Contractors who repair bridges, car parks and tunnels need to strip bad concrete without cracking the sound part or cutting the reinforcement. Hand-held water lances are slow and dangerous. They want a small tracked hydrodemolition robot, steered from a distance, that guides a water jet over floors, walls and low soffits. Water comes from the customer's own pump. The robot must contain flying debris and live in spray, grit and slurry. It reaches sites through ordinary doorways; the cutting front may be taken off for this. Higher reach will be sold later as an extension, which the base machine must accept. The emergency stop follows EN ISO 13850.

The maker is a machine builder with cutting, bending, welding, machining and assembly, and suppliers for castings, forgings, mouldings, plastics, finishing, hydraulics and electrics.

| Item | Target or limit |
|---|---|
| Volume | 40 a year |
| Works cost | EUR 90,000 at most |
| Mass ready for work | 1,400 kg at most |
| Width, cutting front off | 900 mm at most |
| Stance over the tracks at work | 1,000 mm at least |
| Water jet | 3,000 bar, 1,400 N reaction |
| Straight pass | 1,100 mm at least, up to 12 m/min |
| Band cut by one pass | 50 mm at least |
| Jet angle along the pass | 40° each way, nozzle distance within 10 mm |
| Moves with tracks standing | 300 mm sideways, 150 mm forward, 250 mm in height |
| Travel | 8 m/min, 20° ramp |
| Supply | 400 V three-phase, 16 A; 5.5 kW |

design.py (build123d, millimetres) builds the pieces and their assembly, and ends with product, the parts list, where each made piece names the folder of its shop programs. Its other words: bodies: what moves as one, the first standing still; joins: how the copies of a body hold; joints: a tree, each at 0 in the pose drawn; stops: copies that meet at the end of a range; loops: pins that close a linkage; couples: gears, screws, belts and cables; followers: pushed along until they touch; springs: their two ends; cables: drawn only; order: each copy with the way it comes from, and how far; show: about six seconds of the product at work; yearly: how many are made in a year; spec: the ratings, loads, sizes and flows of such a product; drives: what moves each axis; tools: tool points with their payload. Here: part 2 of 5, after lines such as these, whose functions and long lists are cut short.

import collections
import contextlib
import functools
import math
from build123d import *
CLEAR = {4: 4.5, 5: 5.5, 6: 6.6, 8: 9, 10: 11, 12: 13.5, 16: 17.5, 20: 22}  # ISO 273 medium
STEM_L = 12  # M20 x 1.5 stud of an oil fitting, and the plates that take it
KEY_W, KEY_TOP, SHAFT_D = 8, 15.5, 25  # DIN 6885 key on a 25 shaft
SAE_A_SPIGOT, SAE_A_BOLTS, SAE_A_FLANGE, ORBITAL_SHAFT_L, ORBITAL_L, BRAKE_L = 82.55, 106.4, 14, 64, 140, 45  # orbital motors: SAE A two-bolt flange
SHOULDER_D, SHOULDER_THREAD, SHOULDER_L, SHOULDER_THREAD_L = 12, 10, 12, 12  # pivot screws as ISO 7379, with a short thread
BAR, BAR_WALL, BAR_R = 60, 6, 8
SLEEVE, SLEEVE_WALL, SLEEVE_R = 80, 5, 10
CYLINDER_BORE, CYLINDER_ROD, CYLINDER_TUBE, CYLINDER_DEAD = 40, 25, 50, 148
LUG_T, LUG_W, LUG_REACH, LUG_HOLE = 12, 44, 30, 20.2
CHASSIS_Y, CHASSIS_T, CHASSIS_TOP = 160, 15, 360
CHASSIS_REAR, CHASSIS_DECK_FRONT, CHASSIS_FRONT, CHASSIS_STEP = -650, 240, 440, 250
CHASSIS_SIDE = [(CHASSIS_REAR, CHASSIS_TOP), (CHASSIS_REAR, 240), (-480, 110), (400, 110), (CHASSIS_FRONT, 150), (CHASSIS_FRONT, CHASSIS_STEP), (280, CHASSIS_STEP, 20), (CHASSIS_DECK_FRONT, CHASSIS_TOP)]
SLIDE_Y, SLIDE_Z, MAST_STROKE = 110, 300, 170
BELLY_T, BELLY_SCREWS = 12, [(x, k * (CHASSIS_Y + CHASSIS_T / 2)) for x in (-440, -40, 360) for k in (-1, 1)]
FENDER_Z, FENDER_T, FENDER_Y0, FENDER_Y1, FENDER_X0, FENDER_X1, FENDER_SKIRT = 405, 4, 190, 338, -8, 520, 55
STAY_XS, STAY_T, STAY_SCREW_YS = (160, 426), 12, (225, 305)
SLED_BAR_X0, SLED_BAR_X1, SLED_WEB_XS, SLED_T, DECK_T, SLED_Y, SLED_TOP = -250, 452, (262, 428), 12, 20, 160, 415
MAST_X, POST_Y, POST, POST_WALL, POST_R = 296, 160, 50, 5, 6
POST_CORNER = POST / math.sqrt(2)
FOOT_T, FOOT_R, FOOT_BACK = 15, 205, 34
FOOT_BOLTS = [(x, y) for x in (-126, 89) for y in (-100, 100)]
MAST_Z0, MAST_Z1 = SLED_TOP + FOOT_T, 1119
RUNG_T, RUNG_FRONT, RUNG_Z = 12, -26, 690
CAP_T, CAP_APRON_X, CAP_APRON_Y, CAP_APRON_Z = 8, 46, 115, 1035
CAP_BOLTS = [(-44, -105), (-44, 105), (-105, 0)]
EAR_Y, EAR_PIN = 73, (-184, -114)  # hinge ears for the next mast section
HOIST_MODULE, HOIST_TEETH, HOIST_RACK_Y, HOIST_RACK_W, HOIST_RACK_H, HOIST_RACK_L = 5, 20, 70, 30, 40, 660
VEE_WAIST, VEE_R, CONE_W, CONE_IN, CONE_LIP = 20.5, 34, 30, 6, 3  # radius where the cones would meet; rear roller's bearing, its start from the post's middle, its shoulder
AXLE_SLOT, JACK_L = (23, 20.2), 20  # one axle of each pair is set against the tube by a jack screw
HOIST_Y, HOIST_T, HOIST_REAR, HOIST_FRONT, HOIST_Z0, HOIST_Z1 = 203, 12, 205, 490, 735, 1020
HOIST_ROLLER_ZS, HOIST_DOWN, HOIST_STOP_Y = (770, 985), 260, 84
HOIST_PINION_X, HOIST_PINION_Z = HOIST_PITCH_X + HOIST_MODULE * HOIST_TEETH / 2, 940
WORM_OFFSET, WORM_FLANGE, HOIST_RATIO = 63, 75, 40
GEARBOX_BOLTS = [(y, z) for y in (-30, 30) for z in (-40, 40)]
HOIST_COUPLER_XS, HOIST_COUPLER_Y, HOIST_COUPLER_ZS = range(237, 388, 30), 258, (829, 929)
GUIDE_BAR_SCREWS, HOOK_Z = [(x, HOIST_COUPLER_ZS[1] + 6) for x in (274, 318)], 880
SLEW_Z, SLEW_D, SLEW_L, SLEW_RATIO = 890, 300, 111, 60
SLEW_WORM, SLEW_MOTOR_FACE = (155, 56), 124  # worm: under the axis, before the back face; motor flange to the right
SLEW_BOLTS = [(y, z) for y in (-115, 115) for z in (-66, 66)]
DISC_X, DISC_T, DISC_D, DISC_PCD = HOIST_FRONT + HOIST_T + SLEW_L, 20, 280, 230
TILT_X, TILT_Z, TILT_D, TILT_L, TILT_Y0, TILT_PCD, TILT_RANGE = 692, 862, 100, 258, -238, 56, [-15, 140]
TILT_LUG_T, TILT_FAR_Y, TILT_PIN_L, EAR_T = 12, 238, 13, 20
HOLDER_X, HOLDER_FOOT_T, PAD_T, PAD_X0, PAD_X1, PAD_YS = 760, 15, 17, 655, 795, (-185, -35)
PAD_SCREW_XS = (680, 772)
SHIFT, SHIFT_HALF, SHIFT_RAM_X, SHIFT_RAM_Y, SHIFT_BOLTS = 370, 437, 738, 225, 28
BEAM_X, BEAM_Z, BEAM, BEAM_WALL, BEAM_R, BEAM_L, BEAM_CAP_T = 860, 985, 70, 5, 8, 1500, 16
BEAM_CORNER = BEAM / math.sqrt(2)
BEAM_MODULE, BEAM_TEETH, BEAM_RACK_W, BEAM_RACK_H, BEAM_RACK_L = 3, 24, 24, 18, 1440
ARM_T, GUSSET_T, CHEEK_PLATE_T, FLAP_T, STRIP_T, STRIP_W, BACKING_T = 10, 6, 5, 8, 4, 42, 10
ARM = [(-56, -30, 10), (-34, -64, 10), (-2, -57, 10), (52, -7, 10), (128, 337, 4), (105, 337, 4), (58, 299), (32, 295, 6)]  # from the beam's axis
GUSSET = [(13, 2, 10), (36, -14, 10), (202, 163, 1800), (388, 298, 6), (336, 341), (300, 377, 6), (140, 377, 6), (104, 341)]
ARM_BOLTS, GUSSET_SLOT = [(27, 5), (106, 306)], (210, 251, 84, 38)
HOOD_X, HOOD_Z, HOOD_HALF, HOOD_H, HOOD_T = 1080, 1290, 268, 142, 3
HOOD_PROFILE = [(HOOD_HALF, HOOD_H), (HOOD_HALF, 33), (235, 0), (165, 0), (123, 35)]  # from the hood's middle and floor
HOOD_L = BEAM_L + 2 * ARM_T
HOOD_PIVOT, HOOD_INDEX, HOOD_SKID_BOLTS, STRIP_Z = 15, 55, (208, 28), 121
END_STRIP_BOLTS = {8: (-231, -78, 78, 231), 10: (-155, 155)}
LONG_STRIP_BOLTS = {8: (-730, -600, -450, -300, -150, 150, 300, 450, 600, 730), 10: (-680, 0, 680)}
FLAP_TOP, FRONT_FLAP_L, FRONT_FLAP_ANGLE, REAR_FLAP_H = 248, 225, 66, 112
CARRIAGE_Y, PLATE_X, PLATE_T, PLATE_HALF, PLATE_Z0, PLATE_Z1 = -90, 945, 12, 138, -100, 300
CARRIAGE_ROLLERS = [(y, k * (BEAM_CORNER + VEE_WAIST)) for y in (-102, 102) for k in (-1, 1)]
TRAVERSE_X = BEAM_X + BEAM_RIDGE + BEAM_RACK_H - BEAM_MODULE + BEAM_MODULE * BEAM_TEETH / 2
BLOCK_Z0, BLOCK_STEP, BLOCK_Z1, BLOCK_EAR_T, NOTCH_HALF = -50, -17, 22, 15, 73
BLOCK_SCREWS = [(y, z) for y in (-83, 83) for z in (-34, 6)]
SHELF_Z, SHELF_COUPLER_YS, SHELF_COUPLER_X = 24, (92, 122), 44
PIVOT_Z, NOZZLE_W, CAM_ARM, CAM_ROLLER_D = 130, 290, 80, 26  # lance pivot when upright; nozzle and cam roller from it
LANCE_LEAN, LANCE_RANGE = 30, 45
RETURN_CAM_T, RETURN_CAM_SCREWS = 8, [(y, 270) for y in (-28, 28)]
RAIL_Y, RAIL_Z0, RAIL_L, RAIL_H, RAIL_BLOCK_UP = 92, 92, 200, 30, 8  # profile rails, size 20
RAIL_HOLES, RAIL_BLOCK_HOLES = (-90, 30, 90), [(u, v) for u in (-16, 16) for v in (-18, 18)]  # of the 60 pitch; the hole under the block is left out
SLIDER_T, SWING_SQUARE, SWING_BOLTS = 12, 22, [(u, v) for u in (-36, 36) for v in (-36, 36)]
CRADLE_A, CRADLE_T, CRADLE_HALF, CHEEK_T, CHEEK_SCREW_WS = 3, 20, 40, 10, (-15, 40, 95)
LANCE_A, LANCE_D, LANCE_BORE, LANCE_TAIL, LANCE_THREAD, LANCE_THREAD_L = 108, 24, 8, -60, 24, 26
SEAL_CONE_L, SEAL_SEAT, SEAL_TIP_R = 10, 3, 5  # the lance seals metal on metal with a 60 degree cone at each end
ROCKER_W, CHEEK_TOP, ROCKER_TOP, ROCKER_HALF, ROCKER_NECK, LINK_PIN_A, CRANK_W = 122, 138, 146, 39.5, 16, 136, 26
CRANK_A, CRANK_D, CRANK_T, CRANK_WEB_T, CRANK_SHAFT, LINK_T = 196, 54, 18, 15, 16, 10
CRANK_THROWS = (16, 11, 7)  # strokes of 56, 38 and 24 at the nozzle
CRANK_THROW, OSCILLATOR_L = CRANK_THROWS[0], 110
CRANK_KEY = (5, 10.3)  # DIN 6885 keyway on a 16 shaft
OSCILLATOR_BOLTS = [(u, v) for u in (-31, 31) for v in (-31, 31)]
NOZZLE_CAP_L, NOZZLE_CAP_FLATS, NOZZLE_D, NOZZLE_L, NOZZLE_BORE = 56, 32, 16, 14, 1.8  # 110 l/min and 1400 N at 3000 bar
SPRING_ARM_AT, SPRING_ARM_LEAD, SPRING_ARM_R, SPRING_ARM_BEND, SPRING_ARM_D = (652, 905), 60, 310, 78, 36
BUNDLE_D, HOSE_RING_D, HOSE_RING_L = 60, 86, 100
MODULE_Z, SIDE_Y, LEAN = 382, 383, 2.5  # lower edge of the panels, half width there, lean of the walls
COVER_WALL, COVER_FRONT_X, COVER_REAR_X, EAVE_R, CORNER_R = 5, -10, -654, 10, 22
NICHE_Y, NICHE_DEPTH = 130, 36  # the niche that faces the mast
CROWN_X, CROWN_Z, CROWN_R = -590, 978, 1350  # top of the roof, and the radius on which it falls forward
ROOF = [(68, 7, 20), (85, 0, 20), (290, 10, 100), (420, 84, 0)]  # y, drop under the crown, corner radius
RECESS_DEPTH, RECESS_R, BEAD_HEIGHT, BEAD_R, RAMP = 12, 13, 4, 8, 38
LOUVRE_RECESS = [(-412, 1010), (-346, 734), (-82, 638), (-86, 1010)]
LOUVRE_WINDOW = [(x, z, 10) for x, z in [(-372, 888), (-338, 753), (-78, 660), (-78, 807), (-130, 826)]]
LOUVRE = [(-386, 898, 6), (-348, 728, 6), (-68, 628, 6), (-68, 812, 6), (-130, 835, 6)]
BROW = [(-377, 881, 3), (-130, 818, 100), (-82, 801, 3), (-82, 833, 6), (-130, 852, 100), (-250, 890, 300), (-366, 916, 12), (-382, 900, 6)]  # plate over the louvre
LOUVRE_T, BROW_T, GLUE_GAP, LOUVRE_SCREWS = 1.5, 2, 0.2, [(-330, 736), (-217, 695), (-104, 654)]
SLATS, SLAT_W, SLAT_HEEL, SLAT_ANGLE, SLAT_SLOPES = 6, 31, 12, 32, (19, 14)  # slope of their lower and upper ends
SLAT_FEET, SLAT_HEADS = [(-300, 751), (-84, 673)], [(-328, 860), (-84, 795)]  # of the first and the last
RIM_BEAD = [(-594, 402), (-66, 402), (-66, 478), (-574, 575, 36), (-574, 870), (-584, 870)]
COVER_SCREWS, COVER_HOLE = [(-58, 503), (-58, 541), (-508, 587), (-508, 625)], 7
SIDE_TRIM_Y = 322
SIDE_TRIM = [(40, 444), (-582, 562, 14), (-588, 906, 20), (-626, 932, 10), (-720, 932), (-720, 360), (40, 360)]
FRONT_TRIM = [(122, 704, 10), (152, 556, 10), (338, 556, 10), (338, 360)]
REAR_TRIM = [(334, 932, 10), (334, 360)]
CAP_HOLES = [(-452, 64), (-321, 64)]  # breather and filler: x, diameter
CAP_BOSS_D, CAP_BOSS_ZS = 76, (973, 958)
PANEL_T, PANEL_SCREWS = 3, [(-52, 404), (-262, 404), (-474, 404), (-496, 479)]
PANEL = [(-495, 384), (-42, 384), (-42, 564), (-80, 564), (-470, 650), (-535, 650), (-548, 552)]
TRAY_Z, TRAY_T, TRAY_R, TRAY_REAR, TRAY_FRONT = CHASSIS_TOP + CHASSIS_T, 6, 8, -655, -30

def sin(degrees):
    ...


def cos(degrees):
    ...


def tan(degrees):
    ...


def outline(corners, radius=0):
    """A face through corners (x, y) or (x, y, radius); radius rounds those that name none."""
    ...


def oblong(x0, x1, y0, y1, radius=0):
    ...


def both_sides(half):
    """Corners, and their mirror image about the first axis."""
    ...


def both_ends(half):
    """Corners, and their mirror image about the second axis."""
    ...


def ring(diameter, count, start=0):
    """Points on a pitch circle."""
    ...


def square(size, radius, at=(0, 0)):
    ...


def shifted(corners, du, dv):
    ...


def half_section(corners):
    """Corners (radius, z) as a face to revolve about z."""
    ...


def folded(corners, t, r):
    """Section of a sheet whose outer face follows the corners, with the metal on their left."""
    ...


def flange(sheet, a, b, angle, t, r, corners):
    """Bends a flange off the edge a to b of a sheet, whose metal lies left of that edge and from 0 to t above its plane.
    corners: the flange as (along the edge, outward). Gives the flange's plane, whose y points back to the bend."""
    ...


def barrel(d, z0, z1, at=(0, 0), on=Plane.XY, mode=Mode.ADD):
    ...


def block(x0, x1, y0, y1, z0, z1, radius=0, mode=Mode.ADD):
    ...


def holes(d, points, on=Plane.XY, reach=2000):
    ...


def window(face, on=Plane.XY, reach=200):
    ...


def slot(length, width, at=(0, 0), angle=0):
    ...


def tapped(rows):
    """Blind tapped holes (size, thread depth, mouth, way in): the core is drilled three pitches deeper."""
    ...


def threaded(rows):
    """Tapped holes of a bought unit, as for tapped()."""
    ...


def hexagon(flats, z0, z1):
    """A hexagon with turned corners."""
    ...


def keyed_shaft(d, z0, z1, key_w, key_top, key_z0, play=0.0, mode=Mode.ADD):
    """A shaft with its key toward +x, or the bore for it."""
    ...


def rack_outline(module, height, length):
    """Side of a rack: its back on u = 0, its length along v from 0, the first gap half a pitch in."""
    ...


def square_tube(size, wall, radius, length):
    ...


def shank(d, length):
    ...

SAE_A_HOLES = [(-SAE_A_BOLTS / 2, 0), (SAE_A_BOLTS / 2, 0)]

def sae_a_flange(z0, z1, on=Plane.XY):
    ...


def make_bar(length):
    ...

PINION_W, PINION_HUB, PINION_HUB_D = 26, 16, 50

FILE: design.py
def make_belly_plate():
    with BuildPart() as part:
        block(CHASSIS_SIDE[2][0], CHASSIS_SIDE[3][0], -CHASSIS_Y - CHASSIS_T - 3, CHASSIS_Y + CHASSIS_T + 3, 0, BELLY_T, 10)
        holes(CLEAR[8], BELLY_SCREWS)
        holes(30, [(x, 0) for x in (-340, -40, 260)])  # slurry drains
    return part.part


INLET_AT = (0, 300)
PUMP_STOP_AT = (-92, 300)  # socket for the stop circuit of the customer's water pump


def make_chassis_rear():
    with BuildPart() as part:
        block(-CHASSIS_Y - CHASSIS_T, CHASSIS_Y + CHASSIS_T, CHASSIS_SIDE[1][1], TRAY_Z - 2, 0, CHASSIS_T, 4)
        window(slot(100, 22, (0, 350)))
        holes(6, [(INLET_AT[0] + k * 34, INLET_AT[1]) for k in (-1, 1)])
        holes(20, [PUMP_STOP_AT])
    return part.part


def make_chassis_nose():
    with BuildPart() as part:
        block(-CHASSIS_Y - CHASSIS_T, CHASSIS_Y + CHASSIS_T, CHASSIS_SIDE[4][1], CHASSIS_STEP, 0, CHASSIS_T, 4)
        for k in (-1, 1):
            window(slot(80, 36, (k * 60, 200)))
    return part.part


def make_fender_stay():
    y, top = CHASSIS_Y + CHASSIS_T, FENDER_Z - FENDER_T
    with BuildPart() as part:
        extrude(outline([(y, 160), (y + 30, 180, 10), (y + 30, top - 34, 24), (328, top - 30, 6), (328, top), (y + 4, top, 20), (y + 4, 300), (y, CHASSIS_STEP)]), STAY_T)
        tapped([(8, 16, (v, top, STAY_T / 2), (0, -1, 0)) for v in STAY_SCREW_YS])
    return part.part


def make_left_fender():
    nose = FENDER_Y1 - 8
    with BuildPart() as part:
        block(FENDER_X0, FENDER_X1, FENDER_Y0, FENDER_Y1, 0, FENDER_T)
        length = FENDER_X1 - FENDER_X0
        flange(Plane.XY, (FENDER_X1, FENDER_Y1), (FENDER_X0, FENDER_Y1), -45, FENDER_T, FENDER_T, [(0, 0), (length, 0), (length, FENDER_SKIRT, 6), (-36, FENDER_SKIRT, 6)])
        flange(Plane.XY, (FENDER_X1, FENDER_Y0), (FENDER_X1, nose), -45, FENDER_T, FENDER_T, [(0, 0), (nose - FENDER_Y0, 0), (nose - FENDER_Y0 + 40, FENDER_SKIRT, 6), (0, FENDER_SKIRT, 6)])
        for x in (260, 315, 370):
            window(slot(84, 16, (x, 264), 60), reach=10)
        holes(CLEAR[8], [(x + STAY_T / 2, y) for x in STAY_XS for y in STAY_SCREW_YS])
    return part.part


def make_right_fender():
    with BuildPart() as part:
        add(make_left_fender())
        mirror(about=Plane.XZ, mode=Mode.REPLACE)
    return part.part


def make_sled_bar():
    return make_bar(SLED_BAR_X1 - SLED_BAR_X0)


def make_sled_web():
    with BuildPart() as part:
        extrude(outline(both_ends([(SLED_Y, SLED_TOP - DECK_T), (SLED_Y, CHASSIS_STEP + 4, 10)])), SLED_T)
        for k in (-1, 1):
            window(square(BAR + 0.3, BAR_R, (k * SLIDE_Y, SLIDE_Z)))
    return part.part


def make_sled_deck():
    with BuildPart() as part:
        block(-176, 164, -SLED_Y - 14, SLED_Y + 14, 0, DECK_T, 60)
        holes(16, FOOT_BOLTS)
        holes(50, [(SLED_WEB_XS[0] - LUG_REACH - MAST_X, 0)])  # a socket reaches the cylinder's pin
    return part.part


# ================================================================ mast

def make_mast_foot():
    with BuildPart() as part:
        barrel(2 * FOOT_R, 0, FOOT_T, at=(-FOOT_BACK, 0))
        holes(CLEAR[16], FOOT_BOLTS)
        holes(15, [(0, -POST_Y), (0, POST_Y), (-POST_Y, 0)])  # the posts drain
    return part.part


def make_mast_post():
    with BuildPart() as part:
        square_tube(POST, POST_WALL, POST_R, MAST_Z1 - MAST_Z0)
    return part.part


def make_mast_rung():
    c = POST_CORNER
    with BuildPart() as part:
        extrude(outline(both_sides([(c - POST_Y, 0), (6 - POST_Y, c - 6), (6 - c, POST_Y - 6), (-6, POST_Y - c + 6), (RUNG_FRONT, POST_Y - 50)])), RUNG_T)
        window(outline(both_sides([(-88, 30, 10), (-54, 64, 10)])))
        holes(12, CAP_BOLTS)
    return part.part


def make_hoist_rack():
    with BuildPart() as part:
        extrude(Plane.XZ * rack_outline(HOIST_MODULE, HOIST_RACK_H, HOIST_RACK_L), HOIST_RACK_W / 2, both=True)
    return part.part


def make_mast_ear():
    top = -RUNG_T
    with BuildPart() as part:
        extrude(outline([(-50, top), (-150, top, 40), (-206, -62, 40), (-220, -120, 30), (-204, -174, 4), (-184, -174, 4), (-178, -142, 10), (-140, -104, 30), (-50, -104, 10)]), 10)
        holes(CLEAR[20], [EAR_PIN])
    return part.part


def make_mast_cap():
    r, edge = 10, CAP_APRON_X - 10 - CAP_T
    with BuildPart() as part:
        extrude(outline(both_sides([(edge, CAP_APRON_Y), (edge - 14, CAP_APRON_Y), (edge - 14, CAP_APRON_Y + 10), (POST_CORNER + 2, POST_Y, 6), (0, POST_Y + POST_CORNER + 2, 6), (-POST_Y - POST_CORNER - 2, 0, 6)])), CAP_T)
        drop = MAST_Z1 - r - CAP_APRON_Z
        apron = flange(Plane.XY, (edge, -CAP_APRON_Y), (edge, CAP_APRON_Y), -90, CAP_T, r, [(0, 0), (2 * CAP_APRON_Y, 0), (2 * CAP_APRON_Y, drop, 8), (0, drop, 8)])
        holes(18, [(CAP_APRON_Y + k * 55, -42) for k in (-1, 1)], apron, reach=10)
        holes(CLEAR[12], CAP_BOLTS)
    return part.part


# ================================================================ hoist

HOIST_AXLE_X = POST_CORNER + VEE_WAIST


def make_hoist_side():
    with BuildPart() as part:
        extrude(outline([(HOIST_REAR - MAST_X, HOIST_Z0, 25), (HOIST_FRONT - MAST_X, HOIST_Z0), (HOIST_FRONT - MAST_X, HOIST_Z1), (HOIST_REAR - MAST_X, HOIST_Z1, 25)]), HOIST_T)
        holes(20, [(HOIST_AXLE_X, z) for z in HOIST_ROLLER_ZS])
        for z in HOIST_ROLLER_ZS:
            window(slot(*AXLE_SLOT, (-HOIST_AXLE_X, z)))
            barrel(6, HOIST_REAR - MAST_X, -HOIST_AXLE_X, at=(z, HOIST_T / 2), on=Plane.YZ, mode=Mode.SUBTRACT)
        window(slot(60, 26, (0, sum(HOIST_ROLLER_ZS) / 2 + 10), 90))
        holes(CLEAR[6], shifted(GUIDE_BAR_SCREWS, -MAST_X, 0))
    return part.part


def make_hoist_front():
    w = HOIST_Y + HOIST_T
    with BuildPart() as part:
        block(-w, w, HOIST_Z0 - SLEW_Z, HOIST_Z1 - SLEW_Z, 0, HOIST_T, 4)
        holes(CLEAR[16], SLEW_BOLTS)
        holes(CLEAR[10], shifted(GEARBOX_BOLTS, 0, HOIST_PINION_Z - SLEW_Z))
    return part.part


def make_hoist_roof():
    with BuildPart() as part:
        extrude(outline(both_sides([(0, HOIST_Y), (-96, HOIST_Y), (-96, 88, 15), (MAST_X + 32 - HOIST_FRONT, 88, 8)])), HOIST_T)
        for k in (-1, 1):
            holes(60, [(-48, k * 150)])  # hoses to the hoist motor
    return part.part


def make_hoist_stop():  # lands on the mast's foot
    low = MAST_Z0 + HOIST_DOWN
    with BuildPart() as part:
        extrude(outline([(0, 870), (-75, 790, 10), (-75, low, 4), (-35, low, 4), (0, HOIST_Z0)]), HOIST_T)
    return part.part


def coupler_bar_blank(t, back):
    xs, y = list(HOIST_COUPLER_XS), HOIST_COUPLER_Y - HOIST_Y - HOIST_T
    extrude(outline([*back, (xs[-1] - xs[0] + 20, y + 20, 6), (-20, y + 20, 6)]), t)
    holes(20, [(x - xs[0], y) for x in xs])


def make_coupler_bar():
    with BuildPart() as part:
        coupler_bar_blank(STEM_L, [(-20, 0), (HOIST_COUPLER_XS[-1] - HOIST_COUPLER_XS[0] + 20, 0)])
    return part.part


def make_hose_guide_bar():
    with BuildPart() as part:
        coupler_bar_blank(12, shifted([(217, 28, 3), (264, 28, 4), (264, 0), (328, 0), (328, 28, 4), (407, 28, 3)], -HOIST_COUPLER_XS[0], 0))  # it passes between the axles' nuts
        tapped([(6, 15, (x - HOIST_COUPLER_XS[0], 0, 6), (0, 1, 0)) for x, _ in GUIDE_BAR_SCREWS])
    return part.part


def make_hose_hook():
    with BuildPart() as part:
        extrude(outline([(0, 0), (30, -30), (125, -30), (125, 30), (30, 30)]), 6)
        flange(Plane.XY, (125, -30), (125, 30), 90, 6, 12, [(0, 0), (60, 0), (60, 85, 29), (0, 85, 29)])
    return part.part


GEARBOX_FRONT = HOIST_FRONT - HOIST_PINION_X
GEARBOX_SENSOR = (100, -48, 30)
GEARBOX_THREADS = [*[(10, 20, (GEARBOX_FRONT, y, z), (-1, 0, 0)) for y, z in GEARBOX_BOLTS], *[(12, 18, (WORM_OFFSET, v, -WORM_FLANGE), (0, 0, 1)) for v, _ in SAE_A_HOLES], (12, 14, GEARBOX_SENSOR, (0, 1, 0))]
GEARBOX_INPUT = Plane((WORM_OFFSET, 0, -WORM_FLANGE), (0, 1, 0), (0, 0, 1))
GEARBOX_OUTPUT = Plane((0, 0, 0), (1, 0, 0), (0, 1, 0))
WORM_D = 40


def worm_room(on, length):
    barrel(SAE_A_SPIGOT, 0, 7, on=on, mode=Mode.SUBTRACT)
    barrel(WORM_D + 0.1, 0, length + 0.1, on=on, mode=Mode.SUBTRACT)
    barrel(WORM_D + 8.1, 9.9, 20.1, on=on, mode=Mode.SUBTRACT)


def make_worm(length):
    """A reducer's input with its quill for the motor's shaft; z = 0 is the motor's flange."""
    with BuildPart() as part:
        barrel(WORM_D, 8, length)
        barrel(WORM_D + 8, 10, 20)
        keyed_shaft(SHAFT_D, 0, ORBITAL_SHAFT_L + 2, KEY_W, KEY_TOP + 0.3, 0, mode=Mode.SUBTRACT)
    return part.part


def make_gearbox_case():
    wheel = WORM_OFFSET - WORM_D / 2 - 0.5
    with BuildPart() as part:
        extrude(Plane.XZ * outline([(-62, -62, 50), (GEARBOX_FRONT, -62), (GEARBOX_FRONT, 62), (-62, 62, 50)]), 38, both=True)
        block(40, GEARBOX_FRONT, -48, 48, -62, 62)
        sae_a_flange(0, 20, GEARBOX_INPUT)
        worm_room(GEARBOX_INPUT, 125)
        barrel(2 * wheel + 0.1, -15.1, 15.1, on=GEARBOX_OUTPUT, mode=Mode.SUBTRACT)
        barrel(30.1, -34, 50, on=GEARBOX_OUTPUT, mode=Mode.SUBTRACT)
        block(wheel - 6, wheel + 6, -12, 12, -14, 14, mode=Mode.SUBTRACT)
        threaded(GEARBOX_THREADS)
    return part.part


def make_gearbox_wheel():
    seat = HOIST_RACK_Y - PINION_W / 2 - PINION_HUB
    with BuildPart() as part:
        keyed_shaft(SHAFT_D - 0.02, 0, HOIST_RACK_Y + PINION_W / 2 - 5, KEY_W - 0.02, KEY_TOP, seat + 4)
        barrel(30, -32, seat)
        barrel(2 * WORM_OFFSET - WORM_D - 1, -15, 15)
    return part.part


# ================================================================ rotation, tilt and side shift

SLEW_INPUT = Plane((-SLEW_MOTOR_FACE, -SLEW_WORM[0], SLEW_WORM[1]), (0, 1, 0), (1, 0, 0))
SLEW_SENSOR = (140, -SLEW_WORM[0] - 28, SLEW_WORM[1])
SLEW_CASE_THREADS = [*[(16, 22, (*p, 0), (0, 0, 1)) for p in SLEW_BOLTS], *[(12, 18, tuple(SLEW_INPUT.from_local_coords(p)), (1, 0, 0)) for p in SAE_A_HOLES], (12, 14, SLEW_SENSOR, (-1, 0, 0))]
SLEW_RING_THREADS = [(12, 22, (*p, SLEW_L), (0, 0, -1)) for p in ring(DISC_PCD, 12)]
SLEW_WHEEL_R = SLEW_WORM[0] - WORM_D / 2 - 0.5


def make_slew_case():
    with BuildPart() as part:
        revolve(half_section([(108, 0), (SLEW_D / 2, 0, 4), (SLEW_D / 2, SLEW_L - 11, 4), (60, SLEW_L - 11), (60, 12), (108, 12)]), Axis.Z)
        extrude(Plane.YZ.offset(16 - SLEW_MOTOR_FACE) * square(92, 12, (-SLEW_WORM[0], SLEW_WORM[1])), SLEW_SENSOR[0] + SLEW_MOTOR_FACE - 16)
        sae_a_flange(0, 20, SLEW_INPUT)
        barrel(2 * SLEW_WHEEL_R - 11.9, 29.9, SLEW_L, mode=Mode.SUBTRACT)
        barrel(2 * SLEW_WHEEL_R + 0.1, 39.9, 72.1, mode=Mode.SUBTRACT)
        worm_room(SLEW_INPUT, 235)
        block(-30, 30, -SLEW_WHEEL_R - 6, 6 - SLEW_WHEEL_R, 44, 68, mode=Mode.SUBTRACT)
        threaded(SLEW_CASE_THREADS)
    return part.part


def make_slew_ring():
    r = SLEW_WHEEL_R
    with BuildPart() as part:
        revolve(half_section([(100, 30), (r - 6, 30), (r - 6, 40), (r, 40), (r, 72), (r - 6, 72), (r - 6, SLEW_L - 10), (DISC_D / 2 + 2, SLEW_L - 10), (DISC_D / 2 + 2, SLEW_L), (100, SLEW_L)]), Axis.Z)
        threaded(SLEW_RING_THREADS)
    return part.part


def make_rotation_disc():
    w = TILT_FAR_Y + TILT_LUG_T + 10
    with BuildPart() as part:
        barrel(DISC_D, 0, DISC_T)
        block(-w, w, -75, 55, 0, DISC_T, 15)
        holes(CLEAR[12], ring(DISC_PCD, 12))
        holes(80, [(0, 20)])
    return part.part


def tilt_lug_blank(under=((0, -52, 60),)):
    back = DISC_X + DISC_T - TILT_X
    extrude(outline([(back, 72), (back, -38), *under, (50, -24, 30), (44, 36, 30), (-20, 66, 20)]), TILT_LUG_T)


def tilt_shaft_holes():
    holes(CLEAR[20], [(0, 0)])
    holes(CLEAR[8], ring(TILT_PCD, 6))


def make_outer_drive_lug():
    with BuildPart() as part:
        tilt_lug_blank([(-26, -48, 12), (-22, -100, 5), (2, -100, 5), (8, -52, 12)])
        tilt_shaft_holes()
        holes(12, [(SPRING_ARM_AT[0] - TILT_X, SPRING_ARM_AT[1] - TILT_Z)])
    return part.part


def make_inner_drive_lug():
    with BuildPart() as part:
        tilt_lug_blank()
        tilt_shaft_holes()
    return part.part


def make_pin_lug():
    with BuildPart() as part:
        tilt_lug_blank()
        holes(25, [(0, 0)])
    return part.part


HOLDER_LOW = BEAM_Z - SLEEVE / 2
PAD_TOP = HOLDER_LOW - HOLDER_FOOT_T - TILT_Z
TILT_CASE_THREADS = [(12, 24, (PAD_SCREW_XS[0] - TILT_X, y - TILT_Y0, PAD_TOP), (0, 0, -1)) for y in PAD_YS]
TILT_SHAFT_THREADS = [row for y, way in ((0, 1), (TILT_L, -1)) for row in [(20, 26, (0, y, 0), (0, way, 0)), *[(8, 16, (u, y, v), (0, way, 0)) for u, v in ring(TILT_PCD, 6)]]]
ALONG_Y = Plane((0, 0, 0), (0, 0, 1), (0, 1, 0))


def make_tilt_case():
    y0, y1 = PAD_YS[0] - TILT_Y0 - 22, PAD_YS[1] - TILT_Y0 + 22
    with BuildPart() as part:
        barrel(TILT_D, 4, TILT_L - 4, on=ALONG_Y)
        chamfer(part.edges().filter_by(GeomType.CIRCLE), 3)
        block(PAD_X0 - TILT_X, PAD_X1 - TILT_X, y0, y1, PAD_TOP - PAD_T, PAD_TOP, 8)
        block(-30, 36, y0, y1, 0, PAD_TOP)
        barrel(72.1, 0, TILT_L, on=ALONG_Y, mode=Mode.SUBTRACT)
        barrel(84.1, 99.9, 150.1, on=ALONG_Y, mode=Mode.SUBTRACT)
        holes(CLEAR[12], [(PAD_SCREW_XS[1] - TILT_X, y - TILT_Y0) for y in PAD_YS])
        threaded(TILT_CASE_THREADS)
    return part.part


def make_tilt_shaft():
    with BuildPart() as part:
        barrel(72, 0, TILT_L, on=ALONG_Y)
        barrel(84, 100, 150, on=ALONG_Y)
        threaded(TILT_SHAFT_THREADS)
    return part.part


def make_holder_foot():
    with BuildPart() as part:
        block(PAD_X0 - HOLDER_X, PAD_X1 - HOLDER_X, PAD_YS[0] - 22, PAD_YS[1] + 22, 0, HOLDER_FOOT_T, 8)
        holes(CLEAR[12], [(PAD_SCREW_XS[0] - HOLDER_X, y) for y in PAD_YS])
        holes(12, [(PAD_SCREW_XS[1] - HOLDER_X, y) for y in PAD_YS])
    return part.part


def make_holder_ear():
    x, z = HOLDER_X - TILT_X, HOLDER_LOW - TILT_Z
    with BuildPart() as part:
        extrude(outline([(x - 30, z), (-34, 14, 26), (-14, -36, 26), (36, -26, 26), (x + 30, z)]), EAR_T)
        holes(20, [(0, 0)])
    return part.part


def make_shift_bar():
    return make_bar(2 * (SHIFT_HALF - BEAM_CAP_T))


def make_shift_bar_cap():
    with BuildPart() as part:
        extrude(square(BAR, BAR_R), BEAM_CAP_T)
        holes(12, [(0, k * SHIFT_BOLTS / 2) for k in (-1, 1)])
    return part.part


def make_beam_bracket():
    x = HOLDER_X - BEAM_X
    with BuildPart() as part:
        extrude(outline(both_sides([(-BEAM_CORNER, 0), (22 - BEAM_CORNER, 22), (-52, 34), (x - 34, 34, 4)])), BEAM_CAP_T)
        holes(CLEAR[12], [(x, k * SHIFT_BOLTS / 2) for k in (-1, 1)])
    return part.part


SHIFT_RAM_Z = BEAM_Z + SLEEVE / 2 + LUG_REACH
SHIFT_EYE_Y = SHIFT_RAM_Y - CYLINDER_DEAD - SHIFT / 2 - SHIFT


def make_shift_lug():
    y, z = -SHIFT_HALF - BEAM_CAP_T - SHIFT_EYE_Y, BEAM_Z - SHIFT_RAM_Z
    with BuildPart() as part:
        extrude(outline([(y, z - 24), (y, z + 44), (LUG_W / 2, -22), (LUG_W / 2, LUG_W / 2, 20), (-LUG_W / 2, LUG_W / 2, 20), (-LUG_W / 2, z + 10, 20)]), LUG_T)
        holes(LUG_HOLE, [(0, 0)])
    return part.part


def make_spring_arm():
    """Close-wound spring with a stud at each end; it leaves along z and sags toward -x."""
    r = SPRING_ARM_D / 2
    run = SPRING_ARM_LEAD + math.radians(SPRING_ARM_BEND) * SPRING_ARM_R
    coils = int((run - 60) / 11)
    with BuildPart() as part:
        barrel(2 * r - 8, 0, SPRING_ARM_LEAD)
        revolve(Pos(0, 0, SPRING_ARM_LEAD) * Face(Wire.make_circle(r - 4)), Axis((-SPRING_ARM_R, 0, SPRING_ARM_LEAD), (0, -1, 0)), SPRING_ARM_BEND)
        with Locations(*[spring_arm_at(40 + 11 * k) for k in range(coils + 1)]):
            Torus(r - 4.5, 4.5)
        barrel(2 * r, 0, 30)
        barrel(12, -12, 0)
        barrel(12, 0, 12, on=Plane(spring_arm_at(run)))
    return part.part


def spring_arm_at(s):
    turn = math.degrees(max(s - SPRING_ARM_LEAD, 0) / SPRING_ARM_R)
    return Pos(-SPRING_ARM_R, 0, min(s, SPRING_ARM_LEAD)) * Rot(0, -turn, 0) * Pos(SPRING_ARM_R, 0, 0)


def make_hose_ring():
    r, bore, w = HOSE_RING_D / 2, BUNDLE_D / 2 + 0.5, HOSE_RING_L / 2
    with BuildPart() as part:
        revolve(half_section([*both_sides([(r - 1.5, w), (r, w - 1.5)])[::-1], (bore + 2, w), (bore, w - 2), (bore, 2 - w), (bore + 2, -w)]), Axis.Z)
        holes(12, [(0, 0)], Plane.YZ)
    return part.part


def make_eye_bolt():
    with BuildPart() as part:
        barrel(30, 0, 10)
        with Locations(Location((0, 0, 28), (90, 0, 0))):
            Torus(21, 6)
        shank(12, 12)
    return part.part


# ================================================================ beam and hood

def make_beam():
    with BuildPart() as part:
        square_tube(BEAM, BEAM_WALL, BEAM_R, BEAM_L - 2 * BEAM_CAP_T)
    return part.part


def make_beam_cap():
    with BuildPart() as part:
        extrude(Rot(0, 0, 45) * square(BEAM, BEAM_R), BEAM_CAP_T)
        holes(16, [(0, 0)])
        holes(10, ARM_BOLTS[:1])
        holes(12, [(-22, 0)])  # the tube drains in the plating bath
    return part.part


def make_beam_rack():
    with BuildPart() as part:
        extrude(Plane.XZ * rack_outline(BEAM_MODULE, BEAM_RACK_H, BEAM_RACK_L), BEAM_RACK_W / 2, both=True)
    return part.part


def make_hood_arm():
    with BuildPart() as part:
        extrude(outline(ARM), ARM_T)
        holes(CLEAR[16], [(0, 0)])
        holes(CLEAR[10], ARM_BOLTS[:1])
        holes(10, ARM_BOLTS[1:])
    return part.part


def make_hood_gusset():
    x, z = HOOD_X - BEAM_X, HOOD_Z - BEAM_Z
    with BuildPart() as part:
        extrude(outline(GUSSET), GUSSET_T)
        window(slot(*GUSSET_SLOT[2:], GUSSET_SLOT[:2]))
        holes(CLEAR[10], [*ARM_BOLTS, (x, z + HOOD_INDEX)])
        holes(CLEAR[16], [(x, z + HOOD_PIVOT)])
        holes(7, [(366, 298)])
    return part.part


def make_hood_shell():
    with BuildPart() as part:
        extrude(Plane.XZ * folded(HOOD_PROFILE[::-1], HOOD_T, HOOD_T + 1), HOOD_L / 2, both=True)
        for d, ys in LONG_STRIP_BOLTS.items():
            holes(CLEAR[d], [(y, STRIP_Z) for y in ys], Plane.YZ)
    return part.part


def end_strip_holes(z=STRIP_Z):
    for d, xs in END_STRIP_BOLTS.items():
        holes(CLEAR[d], [(x, z) for x in xs])


def long_strip_holes(tap):
    for d, ys in LONG_STRIP_BOLTS.items():
        holes(d if tap else CLEAR[d], [(y, 0) for y in ys])


def make_hood_end():
    with BuildPart() as part:
        extrude(outline(both_ends([(83, 76, 6), *HOOD_PROFILE[::-1]]), 3), GUSSET_T)
        end_strip_holes()
        holes(CLEAR[10], [(k * HOOD_SKID_BOLTS[0], HOOD_SKID_BOLTS[1]) for k in (-1, 1)])
    return part.part


def make_hood_hanger():
    with BuildPart() as part:
        extrude(outline(both_ends([(40, -8, 30), (HOOD_HALF - 6, 92, 6), (HOOD_HALF - 6, HOOD_H, 3)])), CHEEK_PLATE_T)
        end_strip_holes()
        holes(CLEAR[16], [(0, HOOD_PIVOT)])
        holes(CLEAR[10], [(0, HOOD_INDEX)])
    return part.part


def make_end_flap():
    with BuildPart() as part:
        extrude(outline(both_ends([(HOOD_HALF - 6, STRIP_Z - STRIP_W / 2, 6), (HOOD_HALF + 4, HOOD_H + 8, 40), (HOOD_HALF + 62, FLAP_TOP, 22)])), FLAP_T)
        end_strip_holes()
    return part.part


def make_end_strip():
    with BuildPart() as part:
        block(12 - HOOD_HALF, HOOD_HALF - 12, -STRIP_W / 2, STRIP_W / 2, 0, STRIP_T, 14)
        end_strip_holes(0)
    return part.part


def make_long_strip():
    with BuildPart() as part:
        block(-BEAM_L / 2, BEAM_L / 2, -STRIP_W / 2, STRIP_W / 2, 0, STRIP_T, 14)
        long_strip_holes(False)
    return part.part


def make_backing_strip():
    with BuildPart() as part:
        block(5 - BEAM_L / 2, BEAM_L / 2 - 5, -18, 18, 0, BACKING_T, 4)
        long_strip_holes(True)
    return part.part


def make_front_flap():
    w, top = BEAM_L / 2 - 4, STRIP_W / 2 + 3
    with BuildPart() as part:
        block(-w, w, -STRIP_W / 2, top, 0, FLAP_T)
        flange(Plane.XY, (w, top), (-w, top), FRONT_FLAP_ANGLE, FLAP_T, 12, [(0, 0), (2 * w, 0), (2 * w, FRONT_FLAP_L, 25), (0, FRONT_FLAP_L, 25)])
        long_strip_holes(False)
    return part.part


def make_rear_flap():
    with BuildPart() as part:
        extrude(outline(both_ends([(BEAM_L / 2 - 4, -STRIP_W / 2, 4), (BEAM_L / 2 - 4, REAR_FLAP_H - STRIP_W / 2, 25)])), FLAP_T)
        long_strip_holes(False)
    return part.part


# ================================================================ carriage and lance head

def pivot_rise(lean):
    """How far the cam lifts the pivot so that the nozzle keeps its distance."""
    return NOZZLE_W * (1 - cos(lean))

def cam_face(offset, top):
    """A face that is bounded below by the cam roller's path, an arc of an ellipse, shifted inward by the offset."""
    at = lambda a: Vector(CAM_ARM * sin(a), PIVOT_Z + pivot_rise(a) - CAM_ARM * cos(a))
    inward = lambda a: Vector(-(NOZZLE_W + CAM_ARM) * sin(a), CAM_ARM * cos(a)).normalized()
    flank = [at(a) + inward(a) * offset for a in ((LANCE_RANGE + 1) * k / 30 for k in range(-30, 31))]
    x = flank[-1].X
    return Face(Wire([Edge.make_spline(flank), *Wire.make_polygon([flank[-1], (x, top - 10), (x - 10, top), (10 - x, top), (-x, top - 10), flank[0]], close=False).edges()]))


def swing_shaft_slot():
    rise = pivot_rise(LANCE_RANGE)
    return slot(rise + 34, 32, (0, PIVOT_Z + rise / 2), 90)


RAIL_Z = RAIL_Z0 + RAIL_L / 2


def make_carriage_plate():
    with BuildPart() as part:
        extrude(outline(both_ends([(NOTCH_HALF, BLOCK_Z1 + 2, 6), (NOTCH_HALF, PLATE_Z0, 8), (PLATE_HALF, PLATE_Z0, 16), (PLATE_HALF, PLATE_Z1, 10)])), PLATE_T)
        window(cam_face(-CAM_ROLLER_D / 2 - 0.02, 186))
        window(swing_shaft_slot())
        holes(20, [(y, z) for y, z in CARRIAGE_ROLLERS if z > 0])
        for y, z in [p for p in CARRIAGE_ROLLERS if p[1] < 0]:
            window(slot(*AXLE_SLOT, (y, z), 90))
            barrel(6, -z, -PLATE_Z0, at=(y, PLATE_T / 2), on=Plane.XZ, mode=Mode.SUBTRACT)
        holes(8, [*BLOCK_SCREWS, *RETURN_CAM_SCREWS])
        holes(5, [(k * RAIL_Y, RAIL_Z + z) for k in (-1, 1) for z in RAIL_HOLES])
    return part.part


def make_return_cam():  # keeps the roller on the plate's cam
    with BuildPart() as part:
        extrude(cam_face(CAM_ROLLER_D / 2 + 0.6, RETURN_CAM_SCREWS[0][1] + 16), RETURN_CAM_T)
        window(swing_shaft_slot())
        holes(CLEAR[8], RETURN_CAM_SCREWS)
    return part.part


def make_carriage_guard():
    with BuildPart() as part:
        extrude(outline([(0, 110), (-20, 110, 4), (-20, 150, 8), (-123, 150, 6), (-123, 195, 6), (-65, 195, 10), (-15, 288, 6), (0, 288)]), 6)
        window(outline([(-14, 168), (-66, 168), (-14, 226)], 6))
    return part.part


def make_union_shelf():
    y0, y1 = SHELF_COUPLER_YS
    with BuildPart() as part:
        extrude(outline([(0, -16), (SHELF_COUPLER_X + 18, -18, 8), (SHELF_COUPLER_X + 18, y1 - y0 + 18, 8), (0, y1 - y0 + 16)]), STEM_L)
        holes(20, [(SHELF_COUPLER_X, 0), (SHELF_COUPLER_X, y1 - y0)])
    return part.part


BLOCK_FACE = PLATE_X + PLATE_T - TRAVERSE_X


def make_drive_block():
    """About the pinion's axis, z from the beam's axis."""
    with BuildPart() as part:
        extrude(Pos(0, 0, BLOCK_Z0) * outline(both_sides([(52, 62, 4), (BLOCK_FACE + BLOCK_EAR_T, 62, 9), (BLOCK_FACE + BLOCK_EAR_T, 93, 3), (BLOCK_FACE, 93), (BLOCK_FACE, 63, 9), (-22, 63, 12), (-48, 30, 12)])), BLOCK_Z1 - BLOCK_Z0)
        block(-60, BLOCK_FACE, -100, 100, BLOCK_STEP, 50, mode=Mode.SUBTRACT)
        holes(SAE_A_SPIGOT + 0.05, [(0, 0)])
        holes(CLEAR[8], BLOCK_SCREWS, Plane.YZ)
        tapped([(12, 20, (0, v, BLOCK_Z0), (0, 0, 1)) for v, _ in SAE_A_HOLES])
    return part.part


def make_profile_rail():
    """Along y."""
    with BuildPart() as part:
        extrude(Plane.XZ * outline(both_ends([(10, 0), (10, 8), (7.5, 10), (7.5, 12), (10, 14), (10, 17.5)])), RAIL_L / 2, both=True)
        holes(6, [(0, v) for v in RAIL_HOLES])
        for v in RAIL_HOLES:
            barrel(9.5, 9, 20, at=(0, v), mode=Mode.SUBTRACT)
    return part.part


RAIL_BLOCK_THREADS = [(5, 9, (*p, RAIL_H), (0, 0, -1)) for p in RAIL_BLOCK_HOLES]


def make_rail_block():
    with BuildPart() as part:
        block(-22, 22, -38.5, 38.5, 4.6, RAIL_H, 2)
        window(outline(both_ends([(10.05, 0), (10.05, 8.05), (7.55, 10.05), (7.55, 11.95), (10.05, 13.95), (10.05, 17.55)])), Plane.XZ)
        threaded(RAIL_BLOCK_THREADS)
    return part.part


SLIDER_SCREW_SPOTS = [(k * RAIL_Y + u, RAIL_BLOCK_UP + v) for k in (-1, 1) for u, v in RAIL_BLOCK_HOLES]


def make_standoff_slider():
    with BuildPart() as part:
        extrude(outline(both_ends([(48, -50, 8), (60, -26, 8), (RAIL_Y + 28, -26, 8), (RAIL_Y + 28, 50, 8)])), SLIDER_T)
        holes(44.2, [(0, 0)])
        holes(8, SWING_BOLTS)
        holes(CLEAR[5], SLIDER_SCREW_SPOTS)
    return part.part


SWING_REACH = SLIDER_T + RAIL_H + PLATE_T + CRADLE_A  # from the actuator's flange to the cradle
SWING_PORTS = [(-38, 0, z) for z in (-40, -95)]
SWING_SHAFT_THREADS = [(10, 22, (0, 0, SWING_REACH + CRADLE_T - 0.5), (0, 0, -1))]
SWING_CASE_THREADS = [(12, 14, (0, 0, -124), (0, 0, 1))]


def make_swing_case():
    with BuildPart() as part:
        block(-46, 46, -46, 46, -12, 0, 8)
        revolve(half_section([(0, 10), (21.5, 10), (22, 9.5), (22, -12), (38, -12), (38, -108), (41, -109), (41, -124, 3), (0, -124)]), Axis.Z)
        barrel(30.1, -104, 10, mode=Mode.SUBTRACT)
        barrel(56.1, -80.1, -29.9, mode=Mode.SUBTRACT)
        holes(CLEAR[8], SWING_BOLTS)
        threaded(SWING_CASE_THREADS)
    return part.part


def make_swing_shaft():
    with BuildPart() as part:
        extrude(square(SWING_SQUARE - 0.04, 2), SWING_REACH + CRADLE_T - 0.5)
        barrel(30, -102, SWING_REACH)
        barrel(56, -80, -30)
        threaded(SWING_SHAFT_THREADS)
    return part.part


def make_cradle_back():
    with BuildPart() as part:
        extrude(outline(both_ends([(17, -CAM_ARM - 16, 15), (17, -58, 20), (CRADLE_HALF, -34), (CRADLE_HALF, 112)])), CRADLE_T)
        window(square(SWING_SQUARE, 0))
        holes(12, [(0, -CAM_ARM)])
        tapped([(8, 18, (k * CRADLE_HALF, w, CRADLE_T / 2), (-k, 0, 0)) for k in (-1, 1) for w in CHEEK_SCREW_WS])
    return part.part


def make_cam_follower():
    """Stud along +z from its collar."""
    with BuildPart() as part:
        barrel(CAM_ROLLER_D, -CRADLE_A - PLATE_T - RETURN_CAM_T, -CRADLE_A + 0.5)
        barrel(20, -CRADLE_A, 0)
        barrel(12, 0, 18)
    return part.part


def cheek_blank(front):
    extrude(outline([(CRADLE_A, -34, 4), *front, (130, CHEEK_TOP, 10), (CRADLE_A, 112, 4)]), CHEEK_T)
    holes(CLEAR[8], [(CRADLE_A + CRADLE_T / 2, w) for w in CHEEK_SCREW_WS])
    holes(14, [(LANCE_A, ROCKER_W)])
    window(outline([(42, 4), (86, 52), (42, 92)], 8))


ROCKER_PIVOT = (LANCE_A, ROCKER_W)


def make_motor_cheek():
    with BuildPart() as part:
        cheek_blank([(140, CRANK_W - 44, 30), (CRANK_A + 44, CRANK_W - 44, 10), (CRANK_A + 44, CRANK_W + 44, 10), (170, CRANK_W + 50, 20)])
        holes(CRANK_D + 2.2, [(CRANK_A, CRANK_W)])
        holes(8, shifted(OSCILLATOR_BOLTS, CRANK_A, CRANK_W))
    return part.part


def make_plain_cheek():
    with BuildPart() as part:
        cheek_blank([(50, -34, 20), (134, 84, 20)])
    return part.part


LANCE_SET_WS, SPLASH_SCREWS = (58, 84), [(0, k * 27) for k in (-1, 1)]


def make_lance_holder():
    """x from the lance's axis, y across, z as w."""
    nose = LINK_PIN_A - LANCE_A
    with BuildPart() as part:
        extrude(Plane.YZ.offset(-20) * outline(both_ends([(ROCKER_NECK, CRANK_W - 14, 3), (ROCKER_NECK, ROCKER_W - 28, 9), (ROCKER_HALF, ROCKER_W - 28, 3), (ROCKER_HALF, ROCKER_TOP, 3)])), nose + 33)
        holes(LANCE_D + 0.05, [(0, 0)])
        holes(10, [(nose, CRANK_W)], Plane.XZ)
        for w in LANCE_SET_WS:
            barrel(10, 0, 60, at=(0, w), on=Plane.YZ, mode=Mode.SUBTRACT)
        tapped([(10, 14, (0, k * ROCKER_HALF, ROCKER_PIVOT[1]), (0, -k, 0)) for k in (-1, 1)])
        tapped([(6, 12, (*p, ROCKER_TOP), (0, 0, -1)) for p in SPLASH_SCREWS])
    return part.part


LINK_L = math.hypot(CRANK_A - LINK_PIN_A, CRANK_THROW)


def make_oscillator_link():
    with BuildPart() as part:
        extrude(slot(LINK_L + 28, 28, (LINK_L / 2, 0)), LINK_T)
        holes(14, [(0, 0), (LINK_L, 0)])
    return part.part


def make_crank_hub():
    r = CRANK_D / 2
    with BuildPart() as part:
        revolve(half_section([(0, 0), (r - 1, 0), (r, 1), (r, CRANK_T - 1), (r - 1, CRANK_T), (0, CRANK_T)]), Axis.Z)
        keyed_shaft(CRANK_SHAFT, 0, CRANK_T, *CRANK_KEY, 0, mode=Mode.SUBTRACT)
        barrel(6, -r, 0, at=(0, CRANK_T / 2), on=Plane.YZ, mode=Mode.SUBTRACT)
    return part.part


def make_crank_web():  # the pin goes into one of three holes to set the stroke
    with BuildPart() as part:
        barrel(CRANK_D, 0, CRANK_WEB_T)
        holes(10, [ring(2 * throw, 3, 90)[n] for n, throw in enumerate(CRANK_THROWS)])
    return part.part


def make_motor_spacer():
    with BuildPart() as part:
        block(-43, 43, -43, 43, 0, CRANK_WEB_T, 8)
        holes(CRANK_D + 2.2, [(0, 0)])
        holes(CLEAR[8], OSCILLATOR_BOLTS)
    return part.part


CRANK_V = ROCKER_NECK + SHOULDER_L + 1  # the crank's face toward the link
OSCILLATOR_PORTS = [(0, y, -OSCILLATOR_L) for y in (-16, 16)]


def make_oscillator_case():
    with BuildPart() as part:
        block(-41, 41, -41, 41, -10, 0, 8)
        revolve(half_section([(0, 2), (CRANK_D / 2 + 1, 2), (CRANK_D / 2 + 1, -10), (34, -10), (34, -40), (36, -41), (36, -OSCILLATOR_L, 4), (0, -OSCILLATOR_L)]), Axis.Z)
        barrel(CRANK_SHAFT + 0.1, -70, 2, mode=Mode.SUBTRACT)
        barrel(30.1, -50.1, -29.9, mode=Mode.SUBTRACT)
        holes(CLEAR[8], OSCILLATOR_BOLTS)
    return part.part


def make_oscillator_shaft():
    with BuildPart() as part:
        keyed_shaft(CRANK_SHAFT - 0.02, -68, CRADLE_HALF + CHEEK_T - CRANK_V - 1, 4.98, 10, 5)
        barrel(30, -50, -30)
    return part.part


def make_motor_shroud():
    with BuildPart() as part:
        revolve(half_section([(36.1, 0), (44, 0), (45, 1), (45, 59), (44, 60), (36.1, 60)]), Axis.Z)
        barrel(6, 0, 50, at=(0, 30), on=Plane.YZ, mode=Mode.SUBTRACT)
    return part.part


LANCE_TIP = NOZZLE_W - NOZZLE_CAP_L + LANCE_THREAD_L - 2
NOZZLE_SEAT = LANCE_THREAD_L - 2 + SEAL_CONE_L - SEAL_SEAT + NOZZLE_L
SEAL_MOUTH_R = SEAL_TIP_R + SEAL_SEAT * tan(30)


def make_lance():
    r, bore, cone = LANCE_D / 2, LANCE_BORE / 2, SEAL_TIP_R + SEAL_CONE_L * tan(30)
    end = lambda z, way: [(r, z - 1.2 * way), (cone, z), (SEAL_TIP_R, z + way * SEAL_CONE_L), (bore, z + way * SEAL_CONE_L)]
    with BuildPart() as part:
        revolve(half_section([*end(LANCE_TAIL, -1)[::-1], *end(LANCE_TIP, 1)]), Axis.Z)
    return part.part


def make_nozzle_cap():
    """z = 0 at its threaded mouth."""
    with BuildPart() as part:
        revolve(half_section([(0, 0), (15.5, 0), (18.5, 3), (18.5, NOZZLE_CAP_L - 8), (12, NOZZLE_CAP_L), (0, NOZZLE_CAP_L)]), Axis.Z)
        extrude(outline(ring(NOZZLE_CAP_FLATS / cos(30), 6)), NOZZLE_CAP_L, mode=Mode.INTERSECT)
        for d, depth in ((LANCE_THREAD, LANCE_THREAD_L), (LANCE_THREAD - 1.5, LANCE_THREAD_L + 4), (NOZZLE_D + 0.1, NOZZLE_SEAT), (LANCE_BORE, NOZZLE_CAP_L)):
            barrel(d, 0, depth, mode=Mode.SUBTRACT)
    return part.part


def make_nozzle():
    bore = LANCE_BORE / 2
    with BuildPart() as part:
        revolve(half_section([(bore, SEAL_SEAT), (SEAL_TIP_R, SEAL_SEAT), (SEAL_MOUTH_R, 0), (NOZZLE_D / 2, 0), (NOZZLE_D / 2, NOZZLE_L), (NOZZLE_BORE / 2, NOZZLE_L), (NOZZLE_BORE / 2, NOZZLE_L - 3)]), Axis.Z)
    return part.part


ELBOW_R, ELBOW_DROP, ELBOW_REACH = 55, 100, 138


def make_water_elbow():
    """Its union nut takes the lance's tail at z = 0; the hose end points along +x."""
    mouth = Plane((0, 0, -ELBOW_DROP), (0, 1, 0), (1, 0, 0))
    with BuildPart() as part:
        hexagon(34, -16, LANCE_THREAD_L - 2)
        barrel(24, ELBOW_R - ELBOW_DROP, 0)
        bend = Axis((ELBOW_R, 0, ELBOW_R - ELBOW_DROP), (0, -1, 0))
        revolve(Pos(0, 0, ELBOW_R - ELBOW_DROP) * Face(Wire.make_circle(12)), bend, 90)
        barrel(24, ELBOW_R, ELBOW_REACH, on=mouth)
        barrel(28, ELBOW_REACH - 36, ELBOW_REACH - 16, on=mouth)
        barrel(LANCE_THREAD, SEAL_SEAT - SEAL_CONE_L, LANCE_THREAD_L, mode=Mode.SUBTRACT)
        revolve(half_section([(0, -SEAL_CONE_L), (SEAL_TIP_R, -SEAL_CONE_L), (SEAL_MOUTH_R, SEAL_SEAT - SEAL_CONE_L), (0, SEAL_SEAT - SEAL_CONE_L)]), Axis.Z, mode=Mode.SUBTRACT)
        barrel(LANCE_BORE, ELBOW_R - ELBOW_DROP, 0, mode=Mode.SUBTRACT)
        revolve(Pos(0, 0, ELBOW_R - ELBOW_DROP) * Face(Wire.make_circle(LANCE_BORE / 2)), bend, 90, mode=Mode.SUBTRACT)
        barrel(LANCE_BORE, ELBOW_R, ELBOW_REACH, on=mouth, mode=Mode.SUBTRACT)
    return part.part


def make_dust_cap():
    with BuildPart() as part:
        revolve(half_section([(11.96, -16), (19, -16), (19, 4, 2), (0, 4), (0, 0), (11.96, 0)]), Axis.Z)
        holes(3, ring(39, 16))
    return part.part


def make_splash_disc():
    with BuildPart() as part:
        block(-62, 62, -88, 88, 0, FLAP_T, 25)
        holes(LANCE_D + 0.5, [(0, 0)])
        holes(CLEAR[6], SPLASH_SCREWS)
    return part.part


# ================================================================ power module: covers

def side_y(z):
    """Half the module's width at that height."""
    return SIDE_Y - (z - MODULE_Z) * tan(LEAN)


SIDE = Plane((0, -SIDE_Y, MODULE_Z), (1, 0, 0), (0, -1, tan(LEAN)))  # the module's right flank


def on_side(points):
    """(x, z) as seen from the right, in the flank's plane."""
    return [(x, (z - MODULE_Z) / cos(LEAN), *r) for x, z, *r in points]


@functools.cache
def cover_skin(grow):
    """The cover's inner face, or its outer face if grown by the wall."""
    crown = Axis((CROWN_X, 0, CROWN_Z - CROWN_R), (0, 1, 0))
    rise = CROWN_Z + 40 - MODULE_Z
    inset = rise * tan(LEAN) - grow
    with BuildPart() as part:
        with BuildSketch(Plane.XY.offset(MODULE_Z)):
            add(oblong(COVER_REAR_X - grow, COVER_FRONT_X + grow, -SIDE_Y - grow, SIDE_Y + grow))
        extrude(amount=rise, taper=LEAN)
        with BuildSketch(Plane((COVER_FRONT_X - NICHE_DEPTH - inset, 0, MODULE_Z + rise), (1, 0, 0), (0, 0, -1))):
            add(outline(both_sides([(0, NICHE_Y + inset * tan(22.5)), (150, NICHE_Y + 150 + inset * tan(22.5))])))
        extrude(amount=rise + 1, taper=LEAN, mode=Mode.SUBTRACT)
        corners = [e for e in part.edges() if e.bounding_box().size.Z > 100]
        fillet([e for e in corners if abs(e.center().Y) > NICHE_Y + NICHE_DEPTH], CORNER_R + grow)
        fillet([e for e in part.edges() if e.bounding_box().size.Z > 100 and abs(e.center().Y) < NICHE_Y + 12], CORNER_R - grow)
        with BuildSketch(Plane.YZ.offset(CROWN_X), mode=Mode.PRIVATE) as roof:
            add(outline(both_ends([*[(y, CROWN_Z - drop, r) for y, drop, r in ROOF], (ROOF[-1][0], 100)])))
            if grow:
                offset(amount=grow, kind=Kind.INTERSECTION)
        revolve(roof.sketch.rotate(crown, -10), crown, 70, mode=Mode.INTERSECT)
        with BuildSketch(SIDE.offset(2 + grow)):
            add(outline(on_side(LOUVRE_RECESS)))
            offset(amount=(RECESS_DEPTH + 2) / tan(RAMP) + 6 - grow * tan(RAMP / 2))
        recess = extrude(amount=-RECESS_DEPTH - 2, taper=90 - RAMP, mode=Mode.PRIVATE)
        add([recess, recess.mirror(Plane.XZ)], mode=Mode.SUBTRACT)
        flank = SIDE.offset(grow)
        on_flanks = lambda p: abs(flank.to_local_coords(Vector(p.X, -abs(p.Y), p.Z)).Z) < 0.01
        ramps = [e for f in part.faces() if 0.7 < abs(f.normal_at().Y) < 0.85 and f.center().Z > 600 and abs(f.center().Y) > SIDE_TRIM_Y + 25 for e in f.edges()]
        fillet([e for e in part.edges() if e in ramps and on_flanks(e @ 0.5) and on_flanks(e @ 0.2)], RECESS_R + grow)
        with BuildSketch(SIDE.offset(grow - 1)):
            add(outline(on_side(RIM_BEAD)))
            offset(amount=(BEAD_HEIGHT + 1) / tan(RAMP) + 6 + grow * tan(RAMP / 2))
        bead = extrude(amount=BEAD_HEIGHT + 1, taper=90 - RAMP, mode=Mode.PRIVATE).solid()
        bead = bead.fillet(BEAD_R + grow, bead.faces().sort_by(Axis(SIDE.origin, SIDE.z_dir))[-1].edges())
        add([bead, bead.mirror(Plane.XZ)])
        roofs = [e for f in part.faces() if f.normal_at().Z > 0.7 for e in f.edges()]
        fillet([e for e in part.edges() if roofs.count(e) == 1], EAVE_R + grow)
        for (x, _), z in zip(CAP_HOLES, CAP_BOSS_ZS):
            r = CAP_BOSS_D / 2 + grow * tan(RAMP / 2)
            revolve(Pos(x, 0, z + grow) * half_section([(0, 0), (r, 0, BEAD_R + grow), (r + 36 / tan(RAMP), -36), (0, -36)]), Axis((x, 0, 0), (0, 0, 1)))
    return part.part


def make_red_cover():
    with BuildPart() as part:
        add(cover_skin(COVER_WALL))
        add(cover_skin(0), mode=Mode.SUBTRACT)
        with BuildSketch(Plane.XZ.offset(SIDE_TRIM_Y), Plane.XZ.offset(-SIDE_TRIM_Y - 100)):
            add(outline(SIDE_TRIM))
            add(outline(LOUVRE_WINDOW))
        extrude(amount=100, mode=Mode.SUBTRACT)
        with BuildSketch(Plane.XZ):
            with Locations(*COVER_SCREWS, *LOUVRE_SCREWS):
                Circle(COVER_HOLE / 2)
        extrude(amount=SIDE_Y + 20, both=True, mode=Mode.SUBTRACT)
        with BuildSketch(Plane.YZ.offset(20)):
            add(outline(both_ends(FRONT_TRIM)))
        extrude(amount=-120, mode=Mode.SUBTRACT)
        with BuildSketch(Plane.YZ.offset(COVER_REAR_X - 20)):
            add(outline(both_ends(REAR_TRIM)))
        extrude(amount=80, mode=Mode.SUBTRACT)
        with BuildSketch(Plane.XY.offset(CROWN_Z - 70)):
            for x, d in CAP_HOLES:
                with Locations((x, 0)):
                    Circle(d / 2)
        extrude(amount=100, mode=Mode.SUBTRACT)
    return part.part


def make_right_louvre():
    """In the flank's plane; the slats fan out and are bent outward into the cover's window."""
    with BuildPart() as part:
        extrude(outline(on_side(LOUVRE)), LOUVRE_T)
        holes(CLEAR[5], on_side(LOUVRE_SCREWS))
        for k in range(SLATS):
            foot, head = [Vector(*first) + (Vector(*last) - Vector(*first)) * k / (SLATS - 1) for first, last in map(on_side, (SLAT_FEET, SLAT_HEADS))]
            length, up, gap = (head - foot).length, (head - foot).normalized(), SLAT_W + 4
            spot = lambda u, v: tuple(foot + Vector(-up.Y, up.X) * u + up * v)[:2]
            low, high = [tan(slope + up.get_angle(Vector(0, 1))) for slope in SLAT_SLOPES]
            window(outline([spot(*c) for c in ((0, 0), (0, length), (-2, length), (-2, length + 3), (gap, length + 3 + high * gap), (gap, low * (SLAT_W - SLAT_HEEL) - 2), (SLAT_HEEL + 2, -3), (-2, -3), (-2, 0))]), reach=LOUVRE_T)
            flange(Plane.XY, spot(0, length), spot(0, 0), SLAT_ANGLE, LOUVRE_T, LOUVRE_T, [(0, 0), (length, 0), (length, SLAT_HEEL), (length - low * (SLAT_W - SLAT_HEEL), SLAT_W, 2), (-high * SLAT_W, SLAT_W, 2)])
    return part.part


def make_louvre_brow():
    with BuildPart() as part:
        extrude(outline(on_side(BROW)), BROW_T)
    return part.part


def make_left_louvre():
    with BuildPart() as part:
        add(make_right_louvre())
        mirror(about=Plane.XY, mode=Mode.REPLACE)
    return part.part


def make_side_panel():
    with BuildPart() as part:
        extrude(outline(on_side(PANEL), 3), PANEL_T)
        holes(CLEAR[6], on_side(PANEL_SCREWS))
        holes(8.7, on_side(COVER_SCREWS))  # clinch nuts
    return part.part


def facet(low, high):
    """The plane of a rear facet: x to the right seen from behind, y up it from low, z outward."""
    up = Vector(high[0] - low[0], 0, high[1] - low[1]).normalized()
    return Plane((low[0], 0, low[1]), (0, -1, 0), Vector(0, -1, 0).cross(up))
